We rent out warehouse equipment, and our customers ask for a low robot that drives under a goods rack, lifts it and carries it away.
Our units work in other people's halls, get knocked about and come back dirty.

1. Quantity is 1,500 a year, at a price in the middle of the market.
2. It carries 1,000 kg, rack included. The load's centre may lie 100 mm off the robot's middle in any direction and 500 mm above the rack's underside.
3. Rack undersides stand 280 to 290 mm above the floor, on two flat cross rails 800 mm apart. Legs leave 1,350 mm clear both ways. We want 20 mm of air when driving under and 20 mm under the feet when lifted, within 5 s.
4. The robot turns on the spot under a lifted rack while the rack keeps its heading.
5. Speed is 1.8 m/s empty and 1.3 m/s loaded.
6. Floors are concrete with sills up to 5 mm. Ramps of 5 percent are crossed empty.
7. It reads our printed codes on the floor and under the racks.
8. It runs 8 hours on a charge and refills within 2 hours at our 48 V, 25 A docks. Their two sprung fingers meet the robot's tail 74 mm above the floor, 60 mm apart, and reach in 30 mm.
9. People share the aisles. It stops within 1.4 m from any speed, traps no fingers and meets ISO 3691-4.
10. With a flat battery under a rack, it can be freed on the spot without dismantling.
11. Knocked outer parts are changed with hand tools, leaving lift and drives alone.
12. Mass is 210 kg at most, for our vans' tail lifts.
13. The maker builds handling machines. It has no press for body-sized metalwork, and two people assemble each robot by hand.

The designer's answer:

**Fitting between floor, rack and legs**

The lowest rack less 20 mm of air leaves 260 mm. I set the top at 256 mm and the stroke at 60 mm. That gives 24 mm of air under the lowest rack, and the raised top at 316 mm lifts the highest rack's feet 26 mm.

The body is 1150 x 820 mm. With square corners it would sweep a circle of 1412 mm and hit the legs. Bowed ends and round corners bring the circle down to about 1190 mm.

The governing load is 9.8 kN, 100 mm off centre, with its centre 816 mm above the floor when raised.

**Keeping weight on the drive wheels**

Two drive wheels on the middle line and four casters let the robot turn on the spot. The difficulty is grip.

- **Rigid frame:** the caster contacts lie 357 mm ahead of the axle and 393 mm behind it. At the foot of a 5 percent ramp the drive wheels would hang 357 x 0.05 x 393/750 = 9 mm in the air.
- **Sprung drive wheels:** a loaded stop at 1.2 m/s2 with a friction of 0.5 needs 1185 x 1.2/0.5 = 2.8 kN on them. The empty robot weighs 1.8 kN, so the springs would lift it off its casters.

So the chassis is two frames, joined by a crosswise hinge 65 mm behind the axle. The ramp's foot asks 3.4 degrees of it, and rubber buffers stop it at 4. The pins are 20 mm, in bronze bushes.

**Standing the load on both frames**

If the lift stood on the front frame alone, a load 100 mm behind the axle would tip that frame, because the hinge can't hold it up. A carrier therefore stands on both frames, 250 mm ahead of the axle and 240 mm behind it. With the load centred, the drive wheels take about 43 percent of it, the front casters 30 and the rear ones 27.

The rear support sits on trailing arms. Placed directly under the carrier's rear bar, at 170 mm, it would leave the front casters 14 kg of a load that lies 100 mm back. At 240 mm they keep about 139 kg.

A fixed rear seat would lock the hinge. Each arm's pin turns in a phosphor-bronze block, which slides 2.3 mm in a hardened slot over the full swing.

**Lifting without overrun**

Four screws would need about 60 mm of travel, 45 for a nut and 35 for a thrust bearing. That is 140 mm before any drive to keep them in step, and there are 138 mm between the carrier's foot and the lift frame. They could also run past their ends.

I use a crank and rod instead. They swing two lever shafts that tie rods join, and four 62 mm levers push the lift frame up through links. The crank turns 167 degrees and stands near dead centre at both ends, where the deck can go less than 1 mm too far.

A 1 kW servo with a 164:1 cycloidal reducer gives 3.2 x 164 x 0.8 = 420 N m. The estimated need with friction is 370 N m. The rod pushes with up to 10.3 kN, 65 mm from the reducer's flange: 670 N m on a bearing rated for 1160.

With the deck up the links lean, so two 25 mm guide posts take the side force.

**A rack that keeps its heading**

The codes under the racks must be read through the middle of the deck, so a central shaft is out. A slewing ring with a 300 mm bore carries the deck round a fixed camera, and a second camera looks at the floor.

A 400 W servo at 177.5:1 gives 1.27 x 177.5 x 0.85 = 192 N m and 101 degrees/s.

The deck is 12.7 mm aluminium 6061-T6 with a 2 mm rubber mat. One rail can carry 6.1 kN at rest, 195 mm outside the ring, which is about 58 MPa averaged over the width, against a yield of about 275. The peak over the ring is higher and has to be worked out.

**Driving and stopping**

Each 180 mm wheel has a 1 kW servo and a 14:1 hub, for 214 rpm and 2.0 m/s. Rated torque is 43 N m a wheel, or about 950 N of thrust from both. A loaded start at 0.6 m/s2 takes 1185 x 0.6 = 711 N plus rolling resistance.

With 0.1 s of response the robot stops in 0.2 + 2.0²/(2 x 2.0) = 1.2 m empty. Loaded, from 1.5 m/s at 1.2 m/s2, it takes 1.1 m. The friction asked is about 0.3 with the load centred and more with it forward, still to be tested.

**Processes for 1,500 a year and two pairs of hands**

- **Frames, carrier and lift frame:** sand-cast A356, then milled. The front frame alone has 36 screw bosses, which would be slow to weld on one by one. A pressure die of that size is hard to repay at this volume. Casting asks for draft, wide rib roots and slim bosses on a 7 mm floor.
- **Levers, rods and links:** cut from S355 plate and bored. Shafts and pins are 42CrMo4, hardened and ground.
- **Skins:** injection moulded. One PC-ABS shell serves both ends, with 4.4 mm walls. Trims, skirts, fascias and covers are ABS.

Motors, reducers, hubs, ring, casters, battery and controls are bought, apart from the power board.

**Power, cables and a flat battery**

The pack is 48 V, 30 Ah lithium iron phosphate. Contacts in the tail stand 74 mm up and 60 mm apart, 19 mm in where the dock's fingers reach 30, and are dead until docked. Four free loops feed the lift frame and hang long enough for the stroke.

A socket on the rear panel takes a 48 V hand charger, which also runs lift and deck. A key beside it frees the wheel and deck brakes for pushing, but never the lift's.

**Building and servicing**

The frames are pinned together first, then get casters, drive units and electrics. The lift is built aside as one unit without its motor, lowered onto dowels and held by eight seat screws. Skins and deck follow. The deck's window turns over the cover screws, so the rear cover comes off with the deck in place.

**Against the brief**

- **Volume and price:** the processes suit 1,500 a year. Price is not costed: parts, tooling and labour have to be priced before release.
- **Load:** the reducer bearing is worked out above, the deck only on average. The strength of the whole load path is to be tested. On a loaded start with the load 100 mm back, the front casters keep about 0.5 kN of it. A diagonal offset in a hard stop brings one front caster to an estimated 390 kg of its 400. That margin is too thin for an estimate: the share between the wheels must be calculated, and above 400 kg the casters must be stronger or the loaded stop gentler.
- **Rack fit:** driving under is met, with 24 mm. The feet get 26 mm less the deck's sag under load, which is to be tested. The crank's 167 degrees at 3000 x 6/164 = 110 degrees/s take 1.5 s, so 5 s is met.
- **Turning under the rack:** met, 1190 mm in 1350. How closely the deck holds the rack's heading is to be tested.
- **Speed:** met, 2.0 and 1.5 m/s forward. Reverse is held to 0.3 m/s: loaded, because a harder stop could unload the front casters, and empty, because the scanner can't see behind the robot.
- **Floors:** wheel contact is met. Climbing a 5 mm sill loaded is to be tested: from a standstill, with the load forward, the front casters ask 4.5 x 0.58 = 2.6 kN of thrust for the load alone, and more for the robot's own weight, against a peak of 2.8, so a run-up or larger casters must be settled first. Loaded ramps aren't cleared.
- **Codes:** both cameras are fitted. Reading is to be tested.
- **Endurance:** 1440 Wh over 8 hours allows 180 W on average, to be tested. Refilling takes 30/25 = 1.2 hours at full current, plus any taper: to be tested.
- **Stopping distance:** 1.2 m at worst by calculation. The grip it relies on is to be tested, and so is the response with the safety scanner, which may take (1.4 - 1.0)/2.0 = 0.2 s at most, drives included.
- **Fingers and ISO 3691-4:** to be assessed. A scanner without a safety rating can't be relied on to stop the robot for people, so the nose carries a safety laser scanner of performance level d. Its body, 80 mm square, stays under the front cover, and its 78 mm head looks out 35 mm above it. What it can't see behind the robot is the ground for the slow reverse.
- **Flat battery:** met through the socket. The lift has no hand drive, so a failed lift motor means jacking the rack.
- **Knocked parts:** met. Shells, skirts, trims and covers are screwed on and the bumpers snapped on, but top cover and shell come off before a skirt, trim or end panel. The front cover has to pass over the scanner, so the deck is raised first. The battery is slower: rear shell, panel and charging block come off first.
- **Dirt and knocks:** hubs, gearboxes and ring are sealed. How the cameras and electrics take dirt, and the skins knocks, is to be tested.
- **Mass:** met, 185 kg of 210.
- **Maker's limits:** no large pressing is needed. Two people can build the robot, but they need a hoist to lower the lift, at an estimated 65 kg.

design.py (build123d, millimetres) builds the pieces and their assembly, and ends with product, the parts list, where each made piece names the folder of its shop programs. Its other words: bodies: what moves as one, the first standing still; joins: how the copies of a body hold; joints: a tree, each at 0 in the pose drawn; stops: copies that meet at the end of a range; loops: pins that close a linkage; couples: gears, screws, belts and cables; rolls: how it runs on the floor; springs: their two ends; cables: drawn only; order: each copy with the way it comes from, and how far; show: about six seconds of the product at work; along: threaded on before the wire is fixed; carries: the load of its use; yearly: how many are made in a year; spec: the ratings, loads, sizes and flows of such a product; drives: what moves each axis; tools: tool points with their payload. Part 1 of 5:

FILE: design.py
"""Low-profile lifting mobile robot, 1000 kg. X runs across, the nose points to -Y, the origin lies on the floor between the drive wheels."""

import functools
from math import acos, atan2, cos, degrees, dist, pi, radians, sin, sqrt, tan

from build123d import *


SIDES = (1, -1)
FRONT, REAR = -1, 1

# Body. A plan is (half width, apex of the bowed end, radius of the bow, radius of the corners).
HALF_WIDTH = 410
CLEARANCE = 25
BODY_PLAN = (393, 557, 696, 130)  # at the shoulder
TOP_PLAN = (385, 533, 672, 116)
BUMPER_PLAN = (405, 575, 714, 142)
BOW_CENTRE = BODY_PLAN[2] - BODY_PLAN[1]
SEAM = 2.5  # the front cover ends this far before the axle
PAD_Z = 54  # the frames' machined level

# Travel, as speed in m/s, then the ramps for starting and for a protective stop in m/s2. With the deck off its lower switch the robot counts as loaded
TRAVEL = {"empty": (2.0, 1.0, 2.0), "loaded": (1.5, 0.6, 1.2), "backward": (0.3, 0.6, 0.6)}

# Shells
SHELL_WALL = 4.4
SHELL_DRAFT = 2
SHELL_FOOT_Z, TRIM_TOP_Z, SHOULDER_Z, SHELL_TOP_Z = 57, 73, 152, 160
SHELL_FLANGE, SHELL_FLANGE_T = 18, 4
SHELL_INSIDE_R = SHELL_WALL / 2
GATE_Y, GATE_POCKET = -548, (10, 6.4, 0.8)  # the gate on the nose, and each top cover's pocket over its vestige: width, length and depth
TRIM_END_Y = 253
OPENING_X, OPENING_Z = 308, 121
NOSE_X, NOSE_ROOT_X, NOSE_Z = 79, 121, 91
BROW_DEPTH, BROW_Z, SILL_Z = 3, 136, 78
FLARE, FLARE_Z, FLARE_LENGTH = 5, 79, 200
WINDOW_W, WINDOW_H, WINDOW_Z, WINDOW_T, WINDOW_LAP = 88, 42, 130, 1.5, 4

# Fascias, trims and skirts
WALL = 3
INSIDE_R = WALL / 2  # where two walls of a moulding meet
SHUT_OFF = 3.5  # the lean of an edge along which a mould's halves shut on each other
FASCIA_SET_BACK = SHELL_WALL + 0.3
FASCIA_LAP = 7  # behind the shell
STOP_X, STOP_Z, STOP_HOLE = 228, 87, 22.5
STOP_RECESS, STOP_FLOOR, STOP_DEPTH, STOP_COLLAR = (80, 57), (54, 44), 16, (42, 1)
BUTTONS = [(x, z) for x in (-274, -227) for z in (100, 70)]
KEY_SWITCHES, SERVICE_AT = BUTTONS[:2], (BUTTONS[2][0], STOP_Z)  # main switch, brake release and service socket, in the rear fascia
BUTTON_HOLE = 19.5
SOUNDER_X, SOUNDER_Z, SOUNDER_HOLE = 288, 94, 10
CHARGE_W, CHARGE_Z0, CHARGE_Z1 = 140, 60, 88
TAB_W, FASCIA_TAB_W, TAB_SLOPE = 16, 28, 0.55
SKIRT_END_Y = 285
COLLAR_R, COLLAR_BACK_X, COLLAR_CONE_X, COLLAR_FACE_R, COLLAR_BORE_R = 120, 381, 388, 100, 94
COLLAR_GROOVE = (2.5, 1.5)  # the seam over the wheel: width and depth
# The collar is one piece on the front frame. Rear shell and rear cover slide behind it, and the hinge's swing opens no gap for a finger
COLLAR_FOOT_Y, COLLAR_PLAY, COLLAR_RISE, ARCH_R = 107, 1, 3.5, 104  # its play beside and over the shells, and their arch behind it
COLLAR_SCREWS = [(326, s * 40) for s in SIDES]  # in the top of the drive bracket
BUMPER_Z0, BUMPER_Z1, BUMPER_WALL = 27, 53.5, 2.5
BUMPER_RIBS = [(27, -4), (30, 0), (38.5, 0), (41, -3), (44, -3), (46.5, 0), (51, 0), (53.5, -3)]
BUMPER_HOLLOW = [(29.5, -5), (31.5, -2.5), (37.5, -2.5), (40, -5.5), (45, -5.5), (47.5, -2.5), (49.5, -2.5), (51, -4)]
RAIL_STEM, RAIL_HEAD, RAIL_PLAY = (14, 2.5), (21, 2.5), 0.1  # the T-rail that the bumper's lips hook behind: height and depth
RAIL_Z, RAIL_END_Y = (BUMPER_Z0 + BUMPER_Z1) / 2, SKIRT_END_Y + 6
RAIL_BOW_SCREWS, RAIL_CORNER_SCREW, RAIL_SIDE_SCREW = (-250, -130, 0, 130, 250), 26, 335  # at x, at an angle and at y

# Top covers and shroud
COVER_Z, REAR_COVER_Z, REAR_COVER_SET_BACK = SHELL_TOP_Z + WALL, 210, 5.5
RAMP_Y, RAMP_BEND, COVER_WAIST_Y = 135, (75, 178), 106
TUCK_R, TUCK_Y = 170.5, -14  # the rear cover's front edge curves about the hinge and slides under the front cover
LASER_Y, LASER_TOP_Z, LASER_SIDE, LASER_SHOULDER_D = -490, 198, 80, 78
LASER_RECESS, LASER_RECESS_DEPTH = (104, 100), 4
LENS_X, LENS_R, LENS_T, LENS_SINK = (148, 298), (648, 668), 3, 0.4  # the signal lamps, along the bow
LAMP_X, LAMP_R, LAMP_T = (165, 285), (650.5, 660), 2.4
WELL_D = 18
FRONT_WELLS = [(s * 192, -324) for s in SIDES]
REAR_WELLS = [(s * 212, 306) for s in SIDES]
SHROUD_CORNERS = [(65, -358), (210, -245), (212, -136), (245, -108), (245, 190), (165, 332)]  # the last two
SHROUD_TOP_Z, SHROUD_DRAFT, SHROUD_GAP, SHROUD_WALL = 236, 1.5, 5.5, 4
SHROUD_FRONT_Z, SHROUD_REAR_Z, SHROUD_SPACER = 106, 148, 25
SHROUD_EDGE = [(-110, SHROUD_FRONT_Z), (-20, SHROUD_REAR_Z)]  # raised, it leaves no gap for a finger over the covers
GUARD_Z, HINGE_ROOM = 212, 4.5  # the rear cover's lip round the shroud, 29 under the lowered deck, and its further gap for the hinge's swing
GUARD_GATE = (0, 346)  # a boss on that lip, where the mould is fed
SHROUD_POSTS = [(s * x, y) for s in SIDES for x, y in ((170, 185), (170, -185), (80, -274))]  # the last pair beside the pinion
SHROUD_RIB, SHROUD_RIB_GAP = (2.4, 10), 7  # under the top, round the ring's and the pinion's teeth: thickness and depth

# Deck
DECK_PLAN = (385, 515, 740, 140)
DECK_TOP_Z, DECK_T, MAT_T = 256, 12.7, 2
DECK_Z = DECK_TOP_Z - MAT_T - DECK_T
DECK_OPENING, DECK_PCD, DECK_SCREWS, DECK_COUNTERBORE, DECK_SINK = 264, 390, 12, 20, 5
DECK_WINDOW, DECK_WINDOW_Y = (116, 66), 390
EDGE_BREAK = 0.5  # on cut edges that a hand meets
DECK_EYES = [(s * 221, s * 278) for s in SIDES]  # M12, for lifting eyes
WELL_SIDE, WELL_FLOOR_SIDE, WELL_CORNER_R, WELL_BAND, WELL_TOP_Z, WELL_COVER_D = 178, 120, 16, 9, 238, 296
WELL_SCREWS = [(s * 42, y) for s in SIDES for y in (-52, 26)]

# Drive wheels
WHEEL_R, WHEEL_X0, WHEEL_X1, TREAD = 90, 352, 404, 8
RIM_W = 51
CAP_R, CAP_FLAT_R, CAP_HOLE_R, CAP_HOLE_D = 80, 67, 70.5, 7
CAP_HOLES = range(30, 360, 30)
CAP_SCREWS = (30, 120, 210, 300)
REFLECTOR, REFLECTOR_R = (38, 14, 1.5), 52

BRACKET_X, BRACKET_T, BRACKET_HALF, BRACKET_Z0, BRACKET_Z1 = 336, 20, 94, 30, 158
BRACKET_FOOT, BRACKET_FOOT_T, BRACKET_HAUNCH, BRACKET_RELIEF = 50, 26, 4, 53
BRACKET_SCREWS = [(x, s * 78) for x in (276, 298) for s in SIDES]
BRACKET_DOWELS, BRACKET_SLOT_DEPTH = [(287, s * 62) for s in SIDES], 12
HUB_PILOT, HUB_FLANGE_D, HUB_FLANGE_T, HUB_ADAPTER, HUB_RATIO = 100, 130, 12, 32, 14
HUB_SCREWS = (0, 45, 90, 135, 180, 225, 315)
HUB_PCD, DRUM_D, DRUM_FLANGE_D, DRUM_FLANGE_T, RIM_RECESS = 116, 100, 140, 10, 8
RIM_PCD, RIM_SCREWS, RIM_GRIP = 122, 8, 26
# servo motors with the usual 80 and 60 flanges: side, pilot, screw circle, screw, shaft, its length, then lengths of stator, brake and encoder
MOTOR_80 = (80, 70, 90, 6, 19, 35, 96, 34, 20)
MOTOR_60 = (60, 50, 70, 5, 14, 30, 78, 32, 20)
MOTOR_FLANGE_T, MOTOR_PLUG = 10, {80: 26, 60: 20}  # the power plug is a cube, just behind the flange

# Frames
FLOOR_Z, RIB_Z, RIB_T, BEAM_Z, STOCK, CAST_DRAFT = 32, 51, 10, 70, 2, 1.5
FRAME_END_Y, BLOCK_X, BEAM_Y, SPINE_X = 100, 313, (-103, -58), 243
HINGE_Y, HINGE_Z, HINGE_SWING, HINGE_R, HINGE_PIN_D = 65, 48, 4, 22, 20
FORK_X0, FORK_X1, FORK_LUG, FORK_ROOT_Y = 216, 248, 16, 38
PIN_HEAD_T, PIN_HEAD_RIM, PIN_SCREW_OFF = 5, 11, 5.5  # of the hinge's and the lift's pins, from the shank outward
CUTTER_R = 8.5
CASTERS = [(s * 275, e * 375) for e in (FRONT, REAR) for s in SIDES]
CASTER_H, CASTER_PLATE, CASTER_HOLES, CASTER_WHEEL, CASTER_TRAIL = 102, (105, 80, 6), (86, 61), (75, 28), 18
DOME_R, DOME_TOP_T, DOME_SEAT_R = 69, 12, 65
LIMITER_AT, LIMITER_D, LIMITER_SHOULDER, LIMITER_T = (290, 165), 16, 90, 19.05
LIMITER_X, LIMITER_END_R, LIMITER_SLOT = (-25, 19), 28, (26, 17)
BUFFER_BORE, BUFFER_D, BUFFER_T = 15.5, 36, 6
SPRING_D, SPRING_WIRE, SPRING_COILS, SPRING_FREE = 52, 5, 4, 70
CUP_D, CUP_T = 54, 5
CAMERA_HOLE_D, CAMERA_FLANGE, CAMERA_SCREW_PITCH, CAMERA_H, CAMERA_WINDOW = 52, (72, 4), 60, 26, (100, 80)
EDGE_LEAD, GROMMET_D = (-310, RAIL_Z), 8  # where a safety edge's lead passes the rim
TIE_PLATE, TIE_PLATE_AT, TIE_PLATE_PITCH = (160, 16, 4), (18, -150), 56

# Carrier and lift linkage
BAR_Y, BAR_Z, BAR_D, BAR_END_D, BAR_SQUARE = (-250, 170), 80, 30, 20, 28
DOG_D, DOG_LENGTH, DOG_DEPTH, DOG_PLAY = 5.5, 4, 1.5, 0.1  # the set screws' points, which stand in the bars
# Trailing arms on the square bar carry the rear support far back: the frames fold only when the load's centre is 200 behind the axle.
ARM_X, ARM_TIP, ARM_KNEE, ARM_HUB_R, ARM_EYE_R = 190, (240, 56), (185, 60), 26, 15
ARM_PIN_D, ARM_PIN_SEAT_D, ARM_PIN_GRIP, ARM_PIN_HEAD = 16, 14, 0.05, (26, 3)
SEAT_T, SEAT_W, SEAT_SCREW, SEAT_DOWEL, SEAT_SLOT, SLOT_R = 19.05, 86, 33, 21, (29, 22), 3.5
SLIDE_BLOCK, GREASE_HOLE = (24, SEAT_SLOT[1] - 0.1, SEAT_T), 4
SEAT_X, SEAT_AT = {FRONT: 200.5, REAR: 210}, {FRONT: (BAR_Y[0], BAR_Z), REAR: ARM_TIP}
SEAT_Z, SEAT_SHOULDER, SEAT_TOP = {FRONT: PAD_Z, REAR: 40}, {FRONT: 20, REAR: 16}, {FRONT: 22, REAR: 16}
CARRIER_IN, CARRIER_OUT, CARRIER_Z0, CARRIER_ARCH_Z, CARRIER_BELLY_Z, CARRIER_Z1 = 102, 123.5, 54, 78, 66, 128
TAIL_IN, TAIL_Y = {1: 88, -1: 76}, 104  # the walls' thick ends, which hold the square bar; the reducer's is thicker, as the rod pushes beside it
REAR_MEMBER, REAR_MEMBER_R = (118, BAR_Y[1] - 18, 74, 114), 5  # the rear cross member: front, back, underside and top; its edges
ROOT_R = 8  # where that member and the thick ends meet the walls
SHAFT_Y, SHAFT_Z, SHAFT_D, SQUARE = (-186, 74), 105, 30, 24
# The levers end their stroke steeply, so that the rod's force is least with the deck up, where the robot travels.
STROKE, LEVER_ARM, LEVER_DOWN, TIE_ARM, TIE_ANGLE = 60, 62, -15, 69, 83
LEVER_X, LEVER_T, LEVER_HUB_R, LEVER_EYE_R = 128, 19.05, 28, 17
ROD_T, LINK_LENGTH, LINK_OFFSET, CON_ROD_T, CON_ROD_LENGTH = 12, 82, 60, 15.5, 194
FLANGE_T, SHOULDER = 3, 16  # of the two small bushes, and the length of the shoulder screws
# flanged bushes: bore once pressed in, outside, flange, length, thickness of the flange
BUSH_16, BUSH_20, BUSH_25, BUSH_30 = (16, 22, 28, 15, FLANGE_T), (20, 25, 30, 15, FLANGE_T), (25, 32, 39, 32, 3.5), (30, 38, 46, 20, 4)
CROSS_BAR_D, CROSS_BAR_END_D = 30, 17
CRANK_AT, CRANK_THROW, CRANK_D, CRANK_T, CRANK_X, CRANK_PILOT, CRANK_PCD = (252, 115), 33.5, 98, 25, -95, 20, 70
CRANK_PIN_D, CRANK_PIN_LENGTH = BUSH_30[0], BUSH_30[3] + 0.5
CRANK_SCREWS = range(45, 360, 45)
REDUCER_PILOT, REDUCER_FLANGE, REDUCER_PCD, REDUCER_SCREWS, REDUCER_LENGTH, REDUCER_RATIO = 100, (140, 12), 118, 12, 53, 164
GUIDES = [(s * 72, -25) for s in SIDES]
GUIDE_D, GUIDE_Z0, GUIDE_Z1, GUIDE_BOSS_Z0, GUIDE_BOSS_Z1, SOCKET_Z = 25, 48, 185, 92, 147, 155
CAMERA_PAD_Z, CAMERA_BRIDGE = SHAFT_Z, (128, 88)  # the floor camera's lens stands 100 above the floor
# The first switch is covered by the front lever's eye with the deck down, the second by the rear lever's upper arm with the deck up.
# They change over 3 to 5 mm before the end of the stroke and are wholly free from 10 mm.
LIFT_SWITCHES = [(SHAFT_Y[0] + 57, SHAFT_Z - 28), (SHAFT_Y[1] - 39, SHAFT_Z + 16)]

# Lift frame and deck rotation
LIFT_TOP_Z, LIFT_T, LIFT_PAD_Z = 205, 13, 190
CLEVIS_GAP, CLEVIS_X, CLEVIS_HALF = 17, 180, 15
LIFT_CORNERS = [(48, -320), (186, -200), (186, 200)]
RING_BORE, RING_RACE, RING_LAND, RING_INNER_TOP, RING_PCD, RING_SCREWS = 300, 362, 410, 234, 328, 12
RING_DOWELS = [(s * RING_PCD / 2, 0) for s in SIDES]
MODULE, RING_TEETH, PINION_TEETH, BACKLASH, TEETH_Z0, TEETH_Z1 = 3, 142, 40, 0.2, 207, 227
PINION_Y = -MODULE * (RING_TEETH + PINION_TEETH) / 2
PINION_HUB_D, PINION_Z0, PINION_Z1, PINION_BORE, PINION_RECESS = 40, 198, 220, 20, 30
GEARBOX_SIDE, GEARBOX_H, GEARBOX_PILOT, GEARBOX_PITCH, GEARBOX_REACH, GEARBOX_RATIO = 80, 72, 60, 60, 98, 50
HOME_SWITCH_AT = (-70, -184)

# Electrics
BATTERY, BATTERY_Y, BATTERY_Z = (380, 146, 164), 416, 35
BATTERY_SCREWS = [(s * x, y) for s in SIDES for x, y in ((186, 331), (202, 466))]
DRIVER, DRIVER_AT, DRIVER_HOLES = (120, 140, 46), (296, -200), (90, 156)
# on a driver's top: sockets for motors and encoders in a row, the studs for plus and minus, the bus's socket
DRIVER_ROW, DRIVER_ROW_Y, DRIVER_STUDS, DRIVER_BUS_Y, SOCKET_H, STUD_H = (-44, -14, 14, 44), 50, [(-40, 8), (-26, -16)], -50, 6, 14
CONTROLLER, CONTROLLER_Y, CONTROLLER_HOLES = (200, 110, 42), -358, (216, 80)
CONTROLLER_PITCH, CONTROLLER_COLUMNS, CONTROLLER_ROWS = 22, (64, 88), (16, 33)  # its sockets, on both sides and in front
BOARD, BOARD_AT, BOARD_HOLES = (150, 96, 1.6), (110, 268), (138, 84)
BOARD_PLUGS = {"supply": (60, -25), "coil": (60, 12), "stop": (-62, 7), "trunk": (-48, -38), "battery": (-50, 37), "sensor": (50, 37), "edge": (62, 25),
               "main": (46, 24), "release": (30, 24), "service": (12, 24)}
CONTACTOR_AT, FUSE_AT, SWITCHGEAR_PITCH = (344, 243), (276, 243), 64
CHOPPER, CHOPPER_AT, CHOPPER_PITCH, CHOPPER_Z = (64, 86, 30), CASTERS[2], 104, CASTER_H + DOME_TOP_T
SHEET_T, SHEET_R, SENSOR_W = 3.04, 4, 96
SENSOR_FOOT_Y, SENSOR_RISER_Y, SENSOR_SHELF_Z, SENSOR_END_Y = -420, -452, 103, -520
SENSOR_SCREWS = [(s * 32, -430) for s in SIDES]
LASER_PITCH = 36
CHARGE_Y0, CHARGE_Y1, CONTACT, CONTACT_X, CONTACT_SINK = -553, -502, (52, 20, 4.76), 30, 2
# in the block's back, for each screw: a well and the slot in its floor that holds the first nut (width, height, depth), and a way for the lead (height, depth)
TERMINAL_WELL, NUT_SLOT, LEAD_WAY = (30, 18, 11.5), (14, 8.2, 15.5), (8, 8)
TERMINAL_COVER, TERMINAL_COVER_R, TERMINAL_COVER_SCREWS = (100, 28, 2), 3, [(s * 8, 0) for s in SIDES]
CHARGE_SCREWS = [(s * 61, -516) for s in SIDES]


# ---------------------------------------------------------------- shapes that many pieces share

def slope(angle):
    return tan(radians(angle))


def polar(radius, angle, centre=(0, 0)):
    return centre[0] + radius * cos(radians(angle)), centre[1] + radius * sin(radians(angle))


def circle_of(diameter, count, first=0):
    return [polar(diameter / 2, first + 360 * k / count) for k in range(count)]


def both_sides(points):
    """A whole outline from the corners of its +X half."""
    return [*points, *[(-x, y) for x, y in reversed(points)]]


def corner_centre(sizes):
    half, apex, bow, corner = sizes
    return half - corner, apex - bow + sqrt((bow - corner) ** 2 - (half - corner) ** 2)


def plan(sizes, grow=0):
    """Straight sides, bowed ends and round corners."""
    half, apex, bow, corner = (size + grow for size in sizes)
    x, y = corner_centre(sizes)
    tx, ty = x * bow / (bow - corner), apex - bow + (y - apex + bow) * bow / (bow - corner)
    with BuildSketch() as sketch:
        with BuildLine():
            for s in SIDES:
                Line((s * half, -s * y), (s * half, s * y))
                RadiusArc((s * half, s * y), (s * tx, s * ty), -corner)
                ThreePointArc((s * tx, s * ty), (0, s * apex), (-s * tx, s * ty))
                RadiusArc((-s * tx, s * ty), (-s * half, s * y), -corner)
        make_face()
    return sketch.sketch


def outline(corners, radius, grow=0):
    """An anticlockwise polygon with round corners, grown evenly all round."""
    arcs = []
    for k, corner in enumerate(corners):
        here = Vector(corner)
        a, b = (here - Vector(corners[k - 1])).normalized(), (Vector(corners[(k + 1) % len(corners)]) - here).normalized()
        out_a, out_b, convex = Vector(a.Y, -a.X), Vector(b.Y, -b.X), 1 if a.cross(b).Z > 0 else -1
        centre = here - (out_a + out_b) * (convex * radius / (1 + a.dot(b)))
        arcs.append([centre + way * (convex * radius + grow) for way in (out_a, (out_a + out_b).normalized(), out_b)])
    with BuildSketch() as sketch:
        with BuildLine():
            for k, arc in enumerate(arcs):
                Line(arcs[k - 1][2], arc[0])
                ThreePointArc(*arc)
        make_face()
    return sketch.sketch


def oblong(x0, x1, y0, y1):
    (x0, x1), (y0, y1) = sorted((x0, x1)), sorted((y0, y1))
    return [(x1, y0), (x1, y1), (x0, y1), (x0, y0)]


def centred(width, height, x=0, y=0):
    return oblong(x - width / 2, x + width / 2, y - height / 2, y + height / 2)


def stack(*levels, on=Plane.XY):
    """A ruled loft through (height, sketch) levels."""
    with BuildPart() as body:
        for height, sketch in levels:
            with BuildSketch(on.offset(height)):
                add(sketch)
        loft(ruled=True)
    return body.part


def drafted(corners, radius, z0, z1, angle, on=Plane.XY):
    """A prism that has its size at z0 and narrows toward z1; a negative angle widens it."""
    return stack((z0, outline(corners, radius)), (z1, outline(corners, radius, -abs(z1 - z0) * slope(angle))), on=on)


def round_corners(points):
    """Rounds those corners of the sketch whose point has a radius as its third number."""
    for u, v, radius in (point for point in points if len(point) > 2):
        fillet(vertices().sort_by_distance((u, v, 0))[0], radius)


def cove(u, v, du, dv):
    """The section that rounds the inside corner at (u, v), which is open toward du and dv. Its legs lie just inside both walls."""
    skin, leg = -0.05, INSIDE_R + 0.2
    return [(u + du * skin, v + dv * skin, INSIDE_R), *[(u + du * a, v + dv * b) for a, b in ((leg, skin), (leg, -1), (-1, -1), (-1, leg), (skin, leg))]]


def prism(points, on, start, end):
    with BuildPart() as body:
        with BuildSketch(on.offset(start)):
            with BuildLine():
                Polyline(*[point[:2] for point in points], close=True)
            make_face()
            round_corners(points)
        extrude(amount=end - start, dir=on.z_dir)
    return body.part


def turned(profile):
    """A solid of revolution about Z from (radius, z) points."""
    with BuildPart() as body:
        with BuildSketch(Plane.XZ):
            with BuildLine():
                Polyline(*[point[:2] for point in profile], close=True)
            make_face()
            round_corners(profile)
        revolve(axis=Axis.Z)
    return body.part


def cone(r0, r1, z0, z1):
    return turned([(0, z0), (r0, z0), (r1, z1), (0, z1)])


def rod(d, z0, z1):
    return cone(d / 2, d / 2, z0, z1)


def block(x0, x1, y0, y1, z0, z1):
    return prism(oblong(x0, x1, y0, y1), Plane.XY, z0, z1)


def edges_at(level, axis=Axis.Z, select=Select.ALL):
    """The edges of the part being built that lie at that level."""
    return edges(select).filter_by(lambda edge: all(abs((edge @ t).dot(axis.direction) - level) < 0.01 for t in (0, 0.3, 0.6)))


def rounded(body, radius, level, axis=Axis.Z):
    with BuildPart() as part:
        add(body)
        fillet(edges_at(level, axis), radius)
    return part.part


def across(side, x, y, z):
    """A place whose Z points outward on that side and whose Y points up."""
    return Location(Plane((side * x, y, z), x_dir=(0, side, 0), z_dir=(side, 0, 0)))


def lean(z):
    """How far the shell's wall stands outside the body's plan at that height."""
    return (SHOULDER_Z - z) * slope(SHELL_DRAFT)


def on_bow(x, grow):
    """The place on the front bow at x."""
    return x, BOW_CENTRE - sqrt((BODY_PLAN[2] + grow) ** 2 - x * x)


def on_skin(x, z, grow):
    """A place on the front wall with Z along its outward normal and Y up."""
    y = on_bow(x, lean(z) + grow)[1]
    out = Vector(x, y - BOW_CENTRE, 0).normalized()
    return Location(Plane((x, y, z), x_dir=(-out.Y, out.X, 0), z_dir=out + Vector(0, 0, slope(SHELL_DRAFT))))


def skin(grow, z0, z1):
    return stack(*[(z, plan(BODY_PLAN, lean(z) + grow)) for z in (z0, z1)])


def bow_ring(profile):
    """A ring about the centre of the front bow, from (depth under the skin, z) points."""
    return turned([(BODY_PLAN[2] + lean(z) - depth, z, *radius) for depth, z, *radius in profile]).moved(Pos(0, BOW_CENTRE))


def turned_round(points):
    """The same places at the rear end."""
    return [(-x, -y) for x, y in points]


# Where the covers are screwed to a frame's rim, given for the front end
RIM_GROW, SCREW_GROW = -9, -19
POST_LENGTH = 100
POST_TOP_Z = PAD_Z + POST_LENGTH
BODY_CORNER = (corner_centre(BODY_PLAN)[0], -corner_centre(BODY_PLAN)[1])
TOP_CORNER = (corner_centre(TOP_PLAN)[0], -corner_centre(TOP_PLAN)[1])
RIM_SCREW_X = BODY_PLAN[0] + SCREW_GROW
SHELL_POSTS = both_sides([on_bow(150, -33), polar(TOP_PLAN[3] - 10, -40, TOP_CORNER), (RIM_SCREW_X + 1, -200)])
FASCIA_SCREWS = both_sides([on_bow(100, SCREW_GROW), on_bow(300, SCREW_GROW - 2)])
TRIM_SCREWS = [polar(BODY_PLAN[3] + SCREW_GROW, angle, BODY_CORNER) for angle in (-52, 0)]
SKIRT_SCREWS = [(RIM_SCREW_X, -265), (RIM_SCREW_X, -133)]
M5_CLEAR = 5.5
RAIL_GROW, RAIL_DEPTH = RIM_GROW - (RAIL_Z - CLEARANCE) * slope(1), RAIL_STEM[1] + RAIL_HEAD[1]


def on_rim(point, angle):
    """A place on the rim, level with the rail, with Z along its outward normal."""
    return Location(Plane((*point, RAIL_Z), x_dir=(0, 0, 1), z_dir=(*polar(1, angle), 0)))


def on_rim_side(side, y):
    return on_rim((side * (BODY_PLAN[0] + RAIL_GROW), y), 90 - 90 * side)


def heading(a, b):
    return degrees(atan2(b[1] - a[1], b[0] - a[0]))


RAIL_SCREWS = [*[on_rim(point, heading((0, BOW_CENTRE), point)) for point in [on_bow(x, RAIL_GROW) for x in RAIL_BOW_SCREWS]],
               *[on_rim(polar(BODY_PLAN[3] + RAIL_GROW, angle, (s * BODY_CORNER[0], BODY_CORNER[1])), angle) for s, angle in zip(SIDES, (-RAIL_CORNER_SCREW, RAIL_CORNER_SCREW - 180))],
               *[on_rim_side(s, -RAIL_SIDE_SCREW) for s in SIDES]]
RAIL_LEADS = [on_rim_side(s, EDGE_LEAD[0]) for s in SIDES]

# Metric coarse threads, clearance holes and socket heads
PITCH = {3: 0.5, 4: 0.7, 5: 0.8, 6: 1, 8: 1.25, 10: 1.5, 12: 1.75, 16: 2}
TAP_DRILL = {3: 2.5, 4: 3.3, 5: 4.2, 6: 5, 8: 6.8, 10: 8.5, 12: 10.2, 16: 14}
CLEAR = {3: 3.4, 4: 4.5, 5: M5_CLEAR, 6: 6.6, 8: 9, 10: 11}
HEAD = {3: 5.5, 4: 7, 5: 8.5, 6: 10, 8: 13, 10: 16}
KEY = {3: 2.5, 4: 3, 5: 4, 6: 5, 8: 6, 10: 8}
LEAD_IN = 0.5
PLAY = 0.04  # off a shaft that runs or slips in its bore
BUSH_GRIP, DOWEL_GRIP = 0.05, 0.02  # interference of a bush, s7 in H7, and of a dowel, m6 in an undersize reamed hole
DOWEL_SLOT = (2, 0.1)  # the second dowel of a pair stands in a slot that points at the first: its room along and across


def drill_depth(size, depth):
    """How deep the tap drill's full diameter goes under a blind thread."""
    return depth + 3 * PITCH[size]


def blind(d, depth, point=140):
    """A drilled hole from z = 0 down, with the drill's point."""
    return turned([(0, 4), (d / 2, 4), (d / 2, -depth), (0, -depth - d / 2 / slope(point / 2))])


@functools.cache
def tapped(size, depth):
    """A blind thread from z = 0 down, and the core hole under it."""
    core, floor = TAP_DRILL[size] / 2, drill_depth(size, depth)
    return turned([(0, 1), (size / 2, 1), (size / 2, -depth), (core, -depth), (core, -floor), (0, -floor - core / slope(70))])


def bore(d, depth, ends=1):
    """A fitting bore from z = 0 down, with a lead-in at one end or both."""
    r = d / 2
    far = [(r, -depth + LEAD_IN), (r + LEAD_IN + 0.5, -depth - 0.5), (0, -depth - 0.5)] if ends == 2 else [(r, -depth), (0, -depth)]
    return turned([(0, 0.5), (r + LEAD_IN + 0.5, 0.5), (r, -LEAD_IN), *far])


def dowel_slot(d):
    """Its length lies along X."""
    with BuildSketch() as slot:
        SlotOverall(d + DOWEL_SLOT[0], d + DOWEL_SLOT[1])
    return slot.sketch


def at(points, z):
    return [Pos(x, y, z) for x, y in points]


def grid(pitch_x, pitch_y, x=0, y=0):
    return centred(pitch_x, pitch_y, x, y)


def mirrored_points(points):
    return [(s * x, y) for s in SIDES for x, y in points]


DOWN, OVER = Rot(180, 0, 0), Rot(0, 180, 0)
ENDS = [Pos(), Rot(0, 0, 180)]
DECK_DOWEL_ANGLE = 15
DECK_DOWELS = circle_of(DECK_PCD, 2, DECK_DOWEL_ANGLE)
CAMERA_SCREWS = grid(CAMERA_SCREW_PITCH, CAMERA_SCREW_PITCH)
TIE_PLATE_SCREWS = [(TIE_PLATE_AT[0] + s * TIE_PLATE_PITCH / 2, TIE_PLATE_AT[1]) for s in SIDES]
GEARBOX_SCREWS = grid(GEARBOX_PITCH, GEARBOX_PITCH, 0, PINION_Y)
RING_SCREW_PLACES = circle_of(RING_PCD, RING_SCREWS, 15)

# The linkage with the deck down, as (y, z) places
LEVER_TIPS = [polar(LEVER_ARM, LEVER_DOWN, (y, SHAFT_Z)) for y in SHAFT_Y]
TIE_PINS = [polar(TIE_ARM, TIE_ANGLE + LEVER_DOWN, (y, SHAFT_Z)) for y in SHAFT_Y]
LIFT_PIN_Z = LEVER_TIPS[0][1] + sqrt(LINK_LENGTH ** 2 - (SHAFT_Y[0] + LINK_OFFSET - LEVER_TIPS[0][0]) ** 2)
LIFT_PINS = [(y + LINK_OFFSET, LIFT_PIN_Z) for y in SHAFT_Y]


def arm_angle(pivot, radius, pin, length):
    """The angle of an arm whose tip a rod of that length joins to the pin."""
    reach = dist(pivot, pin)
    return heading(pivot, pin) - degrees(acos((reach ** 2 + radius ** 2 - length ** 2) / (2 * reach * radius)))


def crank_angle(lever_angle):
    return arm_angle(CRANK_AT, CRANK_THROW, polar(TIE_ARM, TIE_ANGLE + lever_angle, (SHAFT_Y[1], SHAFT_Z)), CON_ROD_LENGTH)


LEVER_UP = arm_angle((0, SHAFT_Z), LEVER_ARM, (LINK_OFFSET, LIFT_PIN_Z + STROKE), LINK_LENGTH)
CRANK_DOWN = crank_angle(LEVER_DOWN)
CRANK_RANGE = crank_angle(LEVER_UP) - CRANK_DOWN
CRANK_PIN = polar(CRANK_THROW, CRANK_DOWN, CRANK_AT)


def buffer_face(plate_z, swing):
    """The level of a buffer whose rear edge meets that face of the limiter's plate at that swing."""
    arm = LIMITER_AT[1] + BUFFER_D / 2 - HINGE_Y
    return round(HINGE_Z + (plate_z - HINGE_Z - arm * sin(radians(swing))) / cos(radians(swing)), 1)


LIMITER_Z = PAD_Z + BRACKET_FOOT_T
LIMITER_BOSS_Z = buffer_face(LIMITER_Z, HINGE_SWING) - BUFFER_T
UPPER_BUFFER_Z = buffer_face(LIMITER_Z + LIMITER_T, -HINGE_SWING)
CUP_TOP_Z = LIMITER_BOSS_Z + LIMITER_SHOULDER
CUP_H = round(CUP_TOP_Z - UPPER_BUFFER_Z - BUFFER_T, 1)
SPRING_FITTED = CUP_TOP_Z - CUP_T - LIMITER_Z - LIMITER_T


# ---------------------------------------------------------------- shells and covers

def flare(grow):
    """The sill that swells from the shell's side toward the wheel."""
    x = BODY_PLAN[0] + grow
    with BuildPart() as sill:
        with BuildSketch(Plane.XZ.offset(COLLAR_FACE_R)):
            Polygon((x - 20, 40), (x + lean(40) + FLARE, 40), (x + lean(FLARE_Z) + FLARE, FLARE_Z), (x - 2, FLARE_Z + 11), (x - 20, FLARE_Z + 11), align=None)
        extrude(amount=FLARE_LENGTH + 40, dir=(-FLARE, -FLARE_LENGTH, 0))
        mirror(about=Plane.YZ)
    return sill.part


@functools.cache
def shell_body(wall, z0):
    """The shell's outside, or the room that lies `wall` inside it."""
    drop, top = wall * 0.6, SHELL_TOP_Z - wall * SHELL_FLANGE_T / SHELL_WALL

    def shouldered(foot, shoulder, top_plan):
        lump = stack(*[(z, plan(BODY_PLAN, lean(z) - wall)) for z in (foot, shoulder)], (top, top_plan))
        return rounded(rounded(lump, SHELL_INSIDE_R, shoulder), SHELL_INSIDE_R, top) if wall else lump
    with BuildPart() as nose:
        add(shouldered(140, SHELL_TOP_Z - 3 - drop, plan(BODY_PLAN, -3 - wall * 0.7)))
        add(prism(both_sides([(NOSE_ROOT_X + 20 - wall, SHOULDER_Z - 4 - wall), (NOSE_X - 9 - wall, SHELL_TOP_Z + 2 - wall * 0.9)]), Plane.XZ, 490, 600), mode=Mode.INTERSECT)
    with BuildPart() as body:
        add(shouldered(z0, SHOULDER_Z - drop, plan(TOP_PLAN, -wall * 0.5)))
        add(nose.part)
        add(flare(-wall))
    return body.part


def window_place():
    return on_skin(0, WINDOW_Z, -WINDOW_T - 0.6)


def shell_opening():
    """The opening that the fascia shows through."""
    edge = [(OPENING_X + 1, 40), (OPENING_X, OPENING_Z), (NOSE_ROOT_X, OPENING_Z), (NOSE_X, NOSE_Z)]
    return prism(both_sides(edge), Plane.XZ, 440, 600)


def flange_opening(top):
    """The opening in the flange under the top cover, with its notch for the laser."""
    with BuildPart() as opening:
        add(stack((150, plan(TOP_PLAN, -SHELL_FLANGE + 0.3)), (top, plan(TOP_PLAN, -SHELL_FLANGE + 0.3 - (top - 150) * slope(2)))))
        add(drafted(centred(LASER_RECESS[0] + 14, LASER_RECESS[1] + 10, 0, LASER_Y), 10, 150, top, 2))
    return opening.part


def under_shell(reach):
    """All that lies under the shell's lower edge, with the step for the corner trim and the arch round the wheel."""
    foot, step, arch = SHELL_FOOT_Z + 0.6, (-TRIM_END_Y + 0.1, TRIM_TOP_Z + 0.3), polar(ARCH_R, 180 - SHUT_OFF, (0, WHEEL_R))
    with BuildPart() as room:
        with BuildSketch(Plane.YZ):
            with BuildLine():
                Polyline((0, WHEEL_R + ARCH_R), (600, WHEEL_R + ARCH_R), (600, 0), (-620, 0), (-620, step[1]), step,
                         *[(y + way * (z - foot) * slope(SHUT_OFF), foot) for (y, z), way in ((step, 1), (arch, -1))], arch)
                RadiusArc(arch, (0, WHEEL_R + ARCH_R), ARCH_R)
            make_face()
        extrude(amount=reach, both=True)
    return room.part


@functools.cache
def make_shell():
    with BuildPart() as scoop:
        add(bow_ring([(-1, SILL_Z - 2), (BROW_DEPTH, SILL_Z + 6), (BROW_DEPTH, OPENING_Z + 2), (-1, BROW_Z + 4)]))
        add(block(-380, 380, -600, -400, 0, 200), mode=Mode.INTERSECT)
        add(stack((535, outline(both_sides([(NOSE_X - 22, 70), (NOSE_ROOT_X + 44, 147)]), 1, 4)),
                  (565, outline(both_sides([(NOSE_X - 22, 70), (NOSE_ROOT_X + 44, 147)]), 1, -0.5)), on=Plane.XZ), mode=Mode.SUBTRACT)
    with BuildPart() as chin:
        add(bow_ring([(-1, NOSE_Z - 1), (BROW_DEPTH + 0.3, NOSE_Z - 1), (-1, NOSE_Z + 13)]))
        add(block(-NOSE_ROOT_X, NOSE_ROOT_X, -600, -400, 0, 200), mode=Mode.INTERSECT)
    with BuildPart() as shell:
        add(shell_body(0, 40))
        add(shell_body(SHELL_WALL, 30), mode=Mode.SUBTRACT)
        add(flange_opening(SHELL_TOP_Z + 5), mode=Mode.SUBTRACT)
        add(under_shell(HALF_WIDTH + 10), mode=Mode.SUBTRACT)
        add(shell_opening(), mode=Mode.SUBTRACT)
        add(scoop.part, mode=Mode.SUBTRACT)
        add(chin.part, mode=Mode.SUBTRACT)
        # window with its rebate
        with Locations(window_place()):
            add(drafted(centred(WINDOW_W + 0.4, WINDOW_H + 0.4), 4, 0, 6, -4), mode=Mode.SUBTRACT)
            add(drafted(centred(WINDOW_W - 2 * WINDOW_LAP, WINDOW_H - 2 * WINDOW_LAP), 3, 1, -7, 4), mode=Mode.SUBTRACT)
        # bosses for countersunk M5 screws
        with Locations(*SHELL_POSTS):
            add(cone(5.5, 6.5, POST_TOP_Z, SHELL_TOP_Z - 2))
            add(turned([(0, POST_TOP_Z - 1), (M5_CLEAR / 2, POST_TOP_Z - 1), (M5_CLEAR / 2, SHELL_TOP_Z - 3.05), (6.8, SHELL_TOP_Z + 1), (0, SHELL_TOP_Z + 1)]), mode=Mode.SUBTRACT)
    return shell.part


@functools.cache
def make_nose_window():
    with BuildPart() as window:
        with BuildSketch():
            RectangleRounded(WINDOW_W, WINDOW_H, 4)
        extrude(amount=WINDOW_T)
    return window.part


def stop_place():
    return on_skin(STOP_X, STOP_Z, -FASCIA_SET_BACK - STOP_DEPTH)


def stop_bowl(wall):
    """The recess that guards the stop button, or its back `wall` further out."""
    def oval(width, height):
        with BuildSketch() as sketch:
            SlotOverall(width, height)
        return sketch.sketch
    rises = [(-wall, -wall / STOP_DEPTH), (STOP_DEPTH + 2, 1 + 2 / STOP_DEPTH)]
    sizes = [(z, [floor + (mouth - floor) * share + 2.2 * wall for floor, mouth in zip(STOP_FLOOR, STOP_RECESS)]) for z, share in rises]
    return rounded(stack(*[(z, oval(*size)) for z, size in sizes]), INSIDE_R + wall, -wall).moved(stop_place())


def tab(on, middle, screw, tip, root, width):
    """A foot that rests on a boss of the frame's rim; it thickens from tip to root along the plane's normal, the mould's pull."""
    def section(at):
        return outline(oblong(middle - width / 2, middle + width / 2, PAD_Z + 0.03, PAD_Z + WALL - 0.01), 0.8, (at - screw) * slope(TAB_SLOPE))
    return stack((tip, section(tip)), (root, section(root)), on=on)


def fascia_tab(x, y):
    return tab(Plane.XZ, x, -y, -y - 7, 8 - on_bow(x, lean(PAD_Z) - FASCIA_SET_BACK)[1], FASCIA_TAB_W)


def fascia_edge(grow=0):
    top, half = OPENING_Z + FASCIA_LAP, OPENING_X + FASCIA_LAP
    return both_sides([(half + grow, PAD_Z - 0.4 - grow), (half + grow, top + grow), (NOSE_ROOT_X - 2, top + grow), (NOSE_X - 2, NOSE_Z + FASCIA_LAP + grow)])


@functools.cache
def fascia_moulding(charging):
    behind = skin(-FASCIA_SET_BACK - 1, 40, 140)
    with BuildPart() as bowl:
        add(stop_bowl(WALL))
        add(behind, mode=Mode.INTERSECT)
    with BuildPart() as feet:
        for x, y in FASCIA_SCREWS:
            add(fascia_tab(x, y))
        add(behind, mode=Mode.INTERSECT)
    with BuildPart() as roots:  # of the feet
        for x, _ in FASCIA_SCREWS:
            add(block(x - FASCIA_TAB_W / 2 + 1, x + FASCIA_TAB_W / 2 - 1, -600, -400, 0, 100))
        add(bow_ring(cove(FASCIA_SET_BACK + WALL, PAD_Z + WALL, 1, 1)), mode=Mode.INTERSECT)
    with BuildPart() as fascia:
        add(bow_ring([(FASCIA_SET_BACK, 40), (FASCIA_SET_BACK + WALL, 40), (FASCIA_SET_BACK + WALL, 140), (FASCIA_SET_BACK, 140)]))
        add(bowl.part)
        fillet(edges(Select.NEW), INSIDE_R)
        add(prism(fascia_edge(), Plane.XZ, 400, 600), mode=Mode.INTERSECT)
        add(feet.part)
        add(roots.part)
        add(stop_bowl(0), mode=Mode.SUBTRACT)
        if charging:
            add(drafted(oblong(-CHARGE_W / 2 - 1, CHARGE_W / 2 + 1, CHARGE_Z0 - 1, CHARGE_Z1 + 1), 3, 540, 565, -1, Plane.XZ), mode=Mode.SUBTRACT)
    return fascia.part


def fascia_holes(front):
    """(place, diameter) of each hole that is drilled in the moulding."""
    holes = [(stop_place(), STOP_HOLE), *[(Pos(x, y, PAD_Z + WALL), M5_CLEAR) for x, y in FASCIA_SCREWS]]
    if front:
        holes += [(on_skin(x, z, -FASCIA_SET_BACK), BUTTON_HOLE) for x, z in BUTTONS]
        holes.append((on_skin(SOUNDER_X, SOUNDER_Z, -FASCIA_SET_BACK), SOUNDER_HOLE))
    else:
        holes += [(on_skin(x, z, -FASCIA_SET_BACK), BUTTON_HOLE) for x, z in KEY_SWITCHES]
        holes.append((on_skin(*SERVICE_AT, -FASCIA_SET_BACK), STOP_HOLE))
    return holes


def drilled_fascia(front):
    with BuildPart() as fascia:
        add(fascia_moulding(charging=not front))
        for place, d in fascia_holes(front):
            with Locations(place):
                Cylinder(d / 2, 10, mode=Mode.SUBTRACT)
    return fascia.part


def make_front_fascia():
    return drilled_fascia(front=True)


def make_rear_fascia():
    return drilled_fascia(front=False)


def mirrored(part):
    with BuildPart() as other_hand:
        add(part)
        mirror(about=Plane.YZ, mode=Mode.REPLACE)
    return other_hand.part


def trim_ends():
    """The stretch of the corner that a trim covers."""
    return drafted(oblong(OPENING_X + 1.5, 450, -520, -TRIM_END_Y), 2, PAD_Z - 1, TRIM_TOP_Z + 1, 1)


@functools.cache
def make_left_trim():
    with BuildPart() as foot:
        add(skin(-1, PAD_Z, PAD_Z + WALL))
        add(skin(-16, PAD_Z - 1, PAD_Z + WALL + 1), mode=Mode.SUBTRACT)
        add(block(OPENING_X + 14, 450, -520, -SKIRT_END_Y - 4, 0, 100), mode=Mode.INTERSECT)
        with Locations(*TRIM_SCREWS):
            add(cone(9.1, 9, PAD_Z, PAD_Z + WALL))
            add(cone(M5_CLEAR / 2, M5_CLEAR / 2 + 0.1, PAD_Z - 1, PAD_Z + WALL + 1), mode=Mode.SUBTRACT)
    with BuildPart() as trim:
        add(skin(0, PAD_Z, TRIM_TOP_Z))
        add(stack((PAD_Z - 1, plan(BODY_PLAN, lean(PAD_Z) - WALL - 0.3)), (TRIM_TOP_Z + 1, plan(BODY_PLAN, lean(PAD_Z) - WALL + 0.05))), mode=Mode.SUBTRACT)
        add(trim_ends(), mode=Mode.INTERSECT)
        add(prism([(-SKIRT_END_Y - 1, PAD_Z - 1), (0, PAD_Z - 1), (0, SHELL_FOOT_Z + 0.6), (-SKIRT_END_Y - 0.8, SHELL_FOOT_Z + 0.6)], Plane.YZ, 350, 450), mode=Mode.SUBTRACT)
        add(foot.part)
        fillet(edges_at(PAD_Z + WALL, select=Select.NEW), INSIDE_R)
    return trim.part


def make_right_trim():
    return mirrored(make_left_trim())


def sill_block(corners, wall, back):
    """A block that reaches out to the robot's side, or to `wall` short of it; a room has round corners all over."""
    if wall < WALL:
        return drafted(corners, 3.8 - wall, back, HALF_WIDTH - wall, TAB_SLOPE, Plane.YZ)
    return rounded(drafted(corners, INSIDE_R + 0.5, back, HALF_WIDTH - wall, TAB_SLOPE, Plane.YZ), INSIDE_R, HALF_WIDTH - wall, Axis.X)


def skirt_body(wall, back):
    """The skirt as a lump, or the room that lies `wall` inside it."""
    top = PAD_Z + WALL - wall + (BODY_PLAN[0] + RIM_GROW - back) * slope(TAB_SLOPE)
    return sill_block(oblong(wall - SKIRT_END_Y, -COLLAR_FOOT_Y - SEAM - wall, CLEARANCE + wall, top), wall, back)


SKIRT_BACK_X = BODY_PLAN[0] + RIM_GROW + 1  # short of the frame's rim


@functools.cache
def skirt_moulding():
    with BuildPart() as skirt:
        add(skirt_body(0, SKIRT_BACK_X))
        add(skirt_body(WALL, SKIRT_BACK_X - 2), mode=Mode.SUBTRACT)
        for x, y in SKIRT_SCREWS:  # feet
            add(tab(Plane.YZ, y, x, x - 7, SKIRT_BACK_X, TAB_W))
    return skirt.part


@functools.cache
def make_left_skirt():
    with BuildPart() as skirt:
        add(skirt_moulding())
        with Locations(*[(x, y, PAD_Z) for x, y in SKIRT_SCREWS]):
            Cylinder(M5_CLEAR / 2, 10, mode=Mode.SUBTRACT)
    return skirt.part


def make_right_skirt():
    return mirrored(make_left_skirt())


def round_the_wheel(profile):
    """A solid of revolution about the axle, from (radius, x) points."""
    return turned(profile).moved(across(1, 0, 0, WHEEL_R))


def collar_body(wall, back):
    """The collar with its legs and feet as one lump, or the room that lies `wall` inside it."""
    face = HALF_WIDTH - wall
    edge = [(COLLAR_R - wall + (COLLAR_CONE_X - back) * slope(2), back), (COLLAR_R - wall, COLLAR_CONE_X - 0.4 * wall), (COLLAR_FACE_R - 0.45 * wall, face)]
    with BuildPart() as body:
        add(round_the_wheel([(0, back), *edge, (0, face)]))
        add(block(back - 1, face + 1, -200, 200, WHEEL_R, 300), mode=Mode.INTERSECT)
        add(prism([*[(x, r) for r, x in edge], *[(x, -r) for r, x in reversed(edge)]], Plane.XY, SHELL_FOOT_Z - 1.6 * wall - 1, WHEEL_R))
        add(sill_block(oblong(wall - COLLAR_FOOT_Y, COLLAR_FOOT_Y - wall, CLEARANCE + wall, SHELL_FOOT_Z - wall), wall, back))
    return body.part

def collar_bore(wall, back):
    """The wheel's room, or the outside of the wall round it."""
    r = COLLAR_BORE_R + wall
    return round_the_wheel([(0, back), (r - (HALF_WIDTH - back) * slope(1), back, INSIDE_R + wall), (r + slope(1), HALF_WIDTH + 1), (0, HALF_WIDTH + 1)])


def beside_shells():
    """The room that the collar leaves for the shells, over the hinge's whole swing."""
    x = BODY_PLAN[0] + COLLAR_PLAY
    edge = [(x + lean(-20) + FLARE, -20), (x + lean(FLARE_Z) + FLARE, FLARE_Z + COLLAR_RISE), (x + lean(WHEEL_R), FLARE_Z + 6.5 + COLLAR_RISE), (x, SHOULDER_Z + 2 * COLLAR_RISE),
            (TOP_PLAN[0] + COLLAR_PLAY, SHELL_TOP_Z + COLLAR_RISE), (300, SHELL_TOP_Z + COLLAR_RISE + (TOP_PLAN[0] + COLLAR_PLAY - 300) * slope(SHUT_OFF)), (300, -20)]
    return prism(edge, Plane.XZ, -200, 200)


def over_mudguard_edge():
    """All that lies over the mudguard's lower edge."""
    edge = [(x, BRACKET_Z1 - (x - BRACKET_X) * slope(SHUT_OFF)) for x in (BRACKET_X - 1, HALF_WIDTH - 1)]
    return prism([*edge, (HALF_WIDTH - 1, 300), (BRACKET_X - 1, 300)], Plane.XZ, -200, 200)


@functools.cache
def collar_moulding():
    (width, depth), (screw_x, screw_y) = COLLAR_GROOVE, COLLAR_SCREWS[0]
    with BuildPart() as seam:
        add(prism([(x, s * (width / 2 - (HALF_WIDTH - x) * slope(1))) for x, s in oblong(COLLAR_BACK_X - 1, HALF_WIDTH + 1, -1, 1)], Plane.XY, WHEEL_R, 300))
        add(collar_body(depth, COLLAR_BACK_X - 2), mode=Mode.SUBTRACT)
    with BuildPart() as wall:  # round the wheel
        add(collar_bore(WALL, BRACKET_X))
        add(round_the_wheel(cove(COLLAR_BORE_R + WALL - WALL * slope(1), HALF_WIDTH - WALL, 1, -1)))
    with BuildPart() as mudguard:  # that wall reaches in over the tyre to the drive bracket
        add(collar_body(WALL / 2, COLLAR_BACK_X))
        add(beside_shells(), mode=Mode.SUBTRACT)
        add(over_mudguard_edge())
        add(wall.part, mode=Mode.INTERSECT)
        add(stack(*[(x, outline(oblong(-screw_y - TAB_W / 2, screw_y + TAB_W / 2, BRACKET_Z1 + 0.06, BRACKET_Z1 + WALL - 0.01), 0.8, (x - screw_x) * slope(TAB_SLOPE)))
                    for x in (screw_x - 7, BRACKET_X + WALL / 2)], on=Plane.YZ))
        add(prism(cove(BRACKET_X, BRACKET_Z1 + WALL, -1, 1), Plane.XZ, 1 - screw_y - TAB_W / 2, screw_y + TAB_W / 2 - 1))
    with BuildPart() as collar:
        add(collar_body(0, COLLAR_BACK_X))
        add(collar_body(WALL, COLLAR_BACK_X - 2), mode=Mode.SUBTRACT)
        add(beside_shells(), mode=Mode.SUBTRACT)
        add(mudguard.part)
        add(collar_bore(0, BRACKET_X + WALL), mode=Mode.SUBTRACT)
        add(seam.part, mode=Mode.SUBTRACT)
    return collar.part


@functools.cache
def make_wheel_collar():
    with BuildPart() as collar:
        add(collar_moulding())
        with Locations(*at(COLLAR_SCREWS, BRACKET_Z1)):
            Cylinder(M5_CLEAR / 2, 10, mode=Mode.SUBTRACT)
    return collar.part


def rim_outside(z0, z1, grow=0):
    """The frame's rim, with its draft."""
    return stack(*[(z, plan(BODY_PLAN, RIM_GROW + grow - (z - CLEARANCE) * slope(1))) for z in (z0, z1)])


def bumper_hollow():
    return stack(*[(z, plan(BUMPER_PLAN, grow)) for z, grow in BUMPER_HOLLOW])


def round_the_rim(depth, height):
    """All that lies within `depth` outside the rim, in a band about the rail's middle."""
    return stack(*[(RAIL_Z + s * height / 2, plan(BODY_PLAN, RAIL_GROW + depth)) for s in (-1, 1)])


def bumper_room():
    with BuildPart() as hollow:  # the lips turn in behind the rail's head
        add(bumper_hollow())
        add(round_the_rim(RAIL_STEM[1] - RAIL_PLAY, 30), mode=Mode.SUBTRACT)
        add(round_the_rim(RAIL_DEPTH, RAIL_STEM[0] + 2 * RAIL_PLAY))
    return hollow.part


@functools.cache
def make_bumper():
    with BuildPart() as bumper:
        add(stack(*[(z, plan(BUMPER_PLAN, grow)) for z, grow in BUMPER_RIBS]))
        add(block(-450, 450, -600, -SKIRT_END_Y - 1, 0, 100), mode=Mode.INTERSECT)
        add(bumper_room(), mode=Mode.SUBTRACT)
        add(rim_outside(CLEARANCE, 60), mode=Mode.SUBTRACT)
    return bumper.part


@functools.cache
def make_bumper_rail():
    with BuildPart() as rail:
        add(round_the_rim(RAIL_DEPTH, RAIL_HEAD[0]))
        add(round_the_rim(RAIL_STEM[1], 30), mode=Mode.SUBTRACT)
        add(round_the_rim(RAIL_STEM[1] + 1, RAIL_STEM[0]))
        add(rim_outside(CLEARANCE, 60), mode=Mode.SUBTRACT)
        add(block(-450, 450, -600, -RAIL_END_Y, 0, 100), mode=Mode.INTERSECT)
        with Locations(*[place * Pos(0, 0, RAIL_DEPTH) for place in RAIL_SCREWS]):
            CounterSinkHole(CLEAR[4] / 2, 4.7, RAIL_DEPTH + 1, counter_sink_angle=90)
        with Locations(*RAIL_LEADS):
            add(rod(CLEAR[4], -1, RAIL_DEPTH + 1), mode=Mode.SUBTRACT)
    return rail.part


def shroud_plan(z, grow=0):
    return outline(both_sides(SHROUD_CORNERS), 14, (COVER_Z - z) * slope(SHROUD_DRAFT) + grow)


def shroud_way(z0, z1, grow=0, draft=1):
    """The opening in the top covers that the shroud rises through."""
    foot = (COVER_Z - SHROUD_FRONT_Z) * slope(SHROUD_DRAFT) + SHROUD_GAP - 1.5 + grow
    return stack((z0, shroud_plan(COVER_Z, foot)), (z1, shroud_plan(COVER_Z, foot + (z1 - z0) * slope(draft))))


def screw_well(top, grow):
    """A well for an M5 button screw on a post, or its outside `grow` further out."""
    floor = POST_TOP_Z + WALL - grow * WALL / 2.2
    return cone(WELL_D / 2 + grow - (top - floor) * slope(2), WELL_D / 2 + grow, floor, top)


def ramp(drop, reach=HALF_WIDTH):
    """All that lies under the front cover's top, lowered by `drop`."""
    bend_y, bend_z = RAMP_BEND
    with BuildPart() as body:
        with BuildSketch(Plane.YZ):
            with BuildLine():
                flat = Polyline((20, REAR_COVER_Z + 10 - drop * 1.1), (60, REAR_COVER_Z), (60, 100), (-620, 100), (-620, COVER_Z - drop), (-RAMP_Y, COVER_Z - drop))
                TangentArc((-RAMP_Y, COVER_Z - drop), (-bend_y, bend_z - drop * 1.1), tangent=(1, 0))
                Line((-bend_y, bend_z - drop * 1.1), flat @ 0)
            make_face()
        extrude(amount=reach, both=True)
    return body.part


def cover_draft(z):
    return (SHELL_TOP_Z - z) * slope(1)


def gate_pocket():
    return drafted(centred(*GATE_POCKET[:2], 0, GATE_Y), 2, SHELL_TOP_Z + GATE_POCKET[2], SHELL_TOP_Z - 1, -10)


def nose_tongue():
    """The part of a top cover that lies over the notch in the shell's nose, as a body with draft."""
    nose = both_sides([(NOSE_X - 6, -BODY_PLAN[1] - 10), (NOSE_ROOT_X + 10, -500)])
    with BuildPart() as tongue:
        add(stack(*[(z, plan(BODY_PLAN, cover_draft(z) - 4)) for z in (140, 220)]))
        add(stack(*[(z, outline(nose, 4, cover_draft(z))) for z in (140, 220)]), mode=Mode.INTERSECT)
    return tongue.part


def front_cover_edge():
    """The front cover's outline as a body with draft."""
    with BuildPart() as edge:
        add(stack(*[(z, plan(TOP_PLAN, cover_draft(z))) for z in (140, 220)]))
        add(nose_tongue())
        waist = both_sides([(450, -620), (450, -COVER_WAIST_Y), (COLLAR_BACK_X - 1, -COVER_WAIST_Y), (COLLAR_BACK_X - 1, -SEAM + 0.2)])
        add(stack(*[(z, outline(waist, 2, cover_draft(z))) for z in (140, 220)]), mode=Mode.INTERSECT)
    return edge.part


def laser_dish(grow):
    floor = COVER_Z - LASER_RECESS_DEPTH - grow
    corners = centred(*LASER_RECESS, 0, LASER_Y)
    return stack((floor, outline(corners, 8, grow - 2)), (COVER_Z + 1 - grow, outline(corners, 8, grow)))


def along_bow(ends, radii, grow=0):
    """A curved strip on the +X side of the bow."""
    with BuildSketch() as strip:
        with Locations((0, BOW_CENTRE)):
            Circle(radii[1] + grow)
            Circle(radii[0] - grow, mode=Mode.SUBTRACT)
        with Locations((sum(ends) / 2, -480)):
            Rectangle(ends[1] - ends[0] + 2 * grow, 150, mode=Mode.INTERSECT)
    return strip.sketch


@functools.cache
def make_lamp_lens():
    with BuildPart() as lens:
        extrude(along_bow(LENS_X, LENS_R), amount=LENS_T, dir=(0, 0, 1))
    return lens.part


@functools.cache
def make_front_cover():
    with BuildPart() as lamps:
        extrude(Pos(0, 0, COVER_Z - LENS_SINK) * along_bow(LENS_X, LENS_R, 0.15), amount=2, dir=(0, 0, 1))
        add(stack((SHELL_TOP_Z - 1, along_bow(LAMP_X, LAMP_R, 0.2)), (COVER_Z, along_bow(LAMP_X, LAMP_R, 0.35))))
        mirror(about=Plane.YZ)
    with BuildPart() as cover:
        add(ramp(0))
        add(ramp(WALL), mode=Mode.SUBTRACT)
        add(front_cover_edge(), mode=Mode.INTERSECT)
        add(shroud_way(150, 215), mode=Mode.SUBTRACT)
        add(laser_dish(WALL - 0.4))
        add(laser_dish(0), mode=Mode.SUBTRACT)
        with Locations((0, LASER_Y)):
            add(cone(LASER_SHOULDER_D / 2 + 1, LASER_SHOULDER_D / 2 + 1.3, 150, 165), mode=Mode.SUBTRACT)
        add(lamps.part, mode=Mode.SUBTRACT)
        add(gate_pocket(), mode=Mode.SUBTRACT)
        with Locations(*FRONT_WELLS):
            add(screw_well(COVER_Z - 1, 2.2))
            add(screw_well(COVER_Z + 1, 0), mode=Mode.SUBTRACT)
            add(cone(M5_CLEAR / 2, M5_CLEAR / 2 + 0.2, POST_TOP_Z - 1, COVER_Z), mode=Mode.SUBTRACT)
    return cover.part


def under_tuck(wall):
    """All that lies under the arc about the hinge, and behind it."""
    r = TUCK_R - wall
    with BuildPart() as room:
        with BuildSketch(Plane.YZ):
            with Locations((HINGE_Y, HINGE_Z)):
                Circle(r)
                Rectangle(600, 2 * r + 20, align=(Align.MIN, Align.CENTER))
        extrude(amount=450, both=True)
    return room.part


def rear_cover_body(wall, z0):
    def grow(z):
        return -REAR_COVER_SET_BACK - wall - (z - COVER_Z) * slope(1.5)
    top, edge = REAR_COVER_Z - wall, 2 - wall / 2
    with BuildPart() as body:
        if wall < WALL:
            add(stack((z0, plan(TOP_PLAN, grow(z0))), (top - edge, plan(TOP_PLAN, grow(top))), (top, plan(TOP_PLAN, grow(top) - edge))))
        else:
            add(rounded(stack(*[(z, plan(TOP_PLAN, grow(z))) for z in (z0, top)]), INSIDE_R, top))
        add(under_tuck(wall), mode=Mode.INTERSECT)
    return body.part
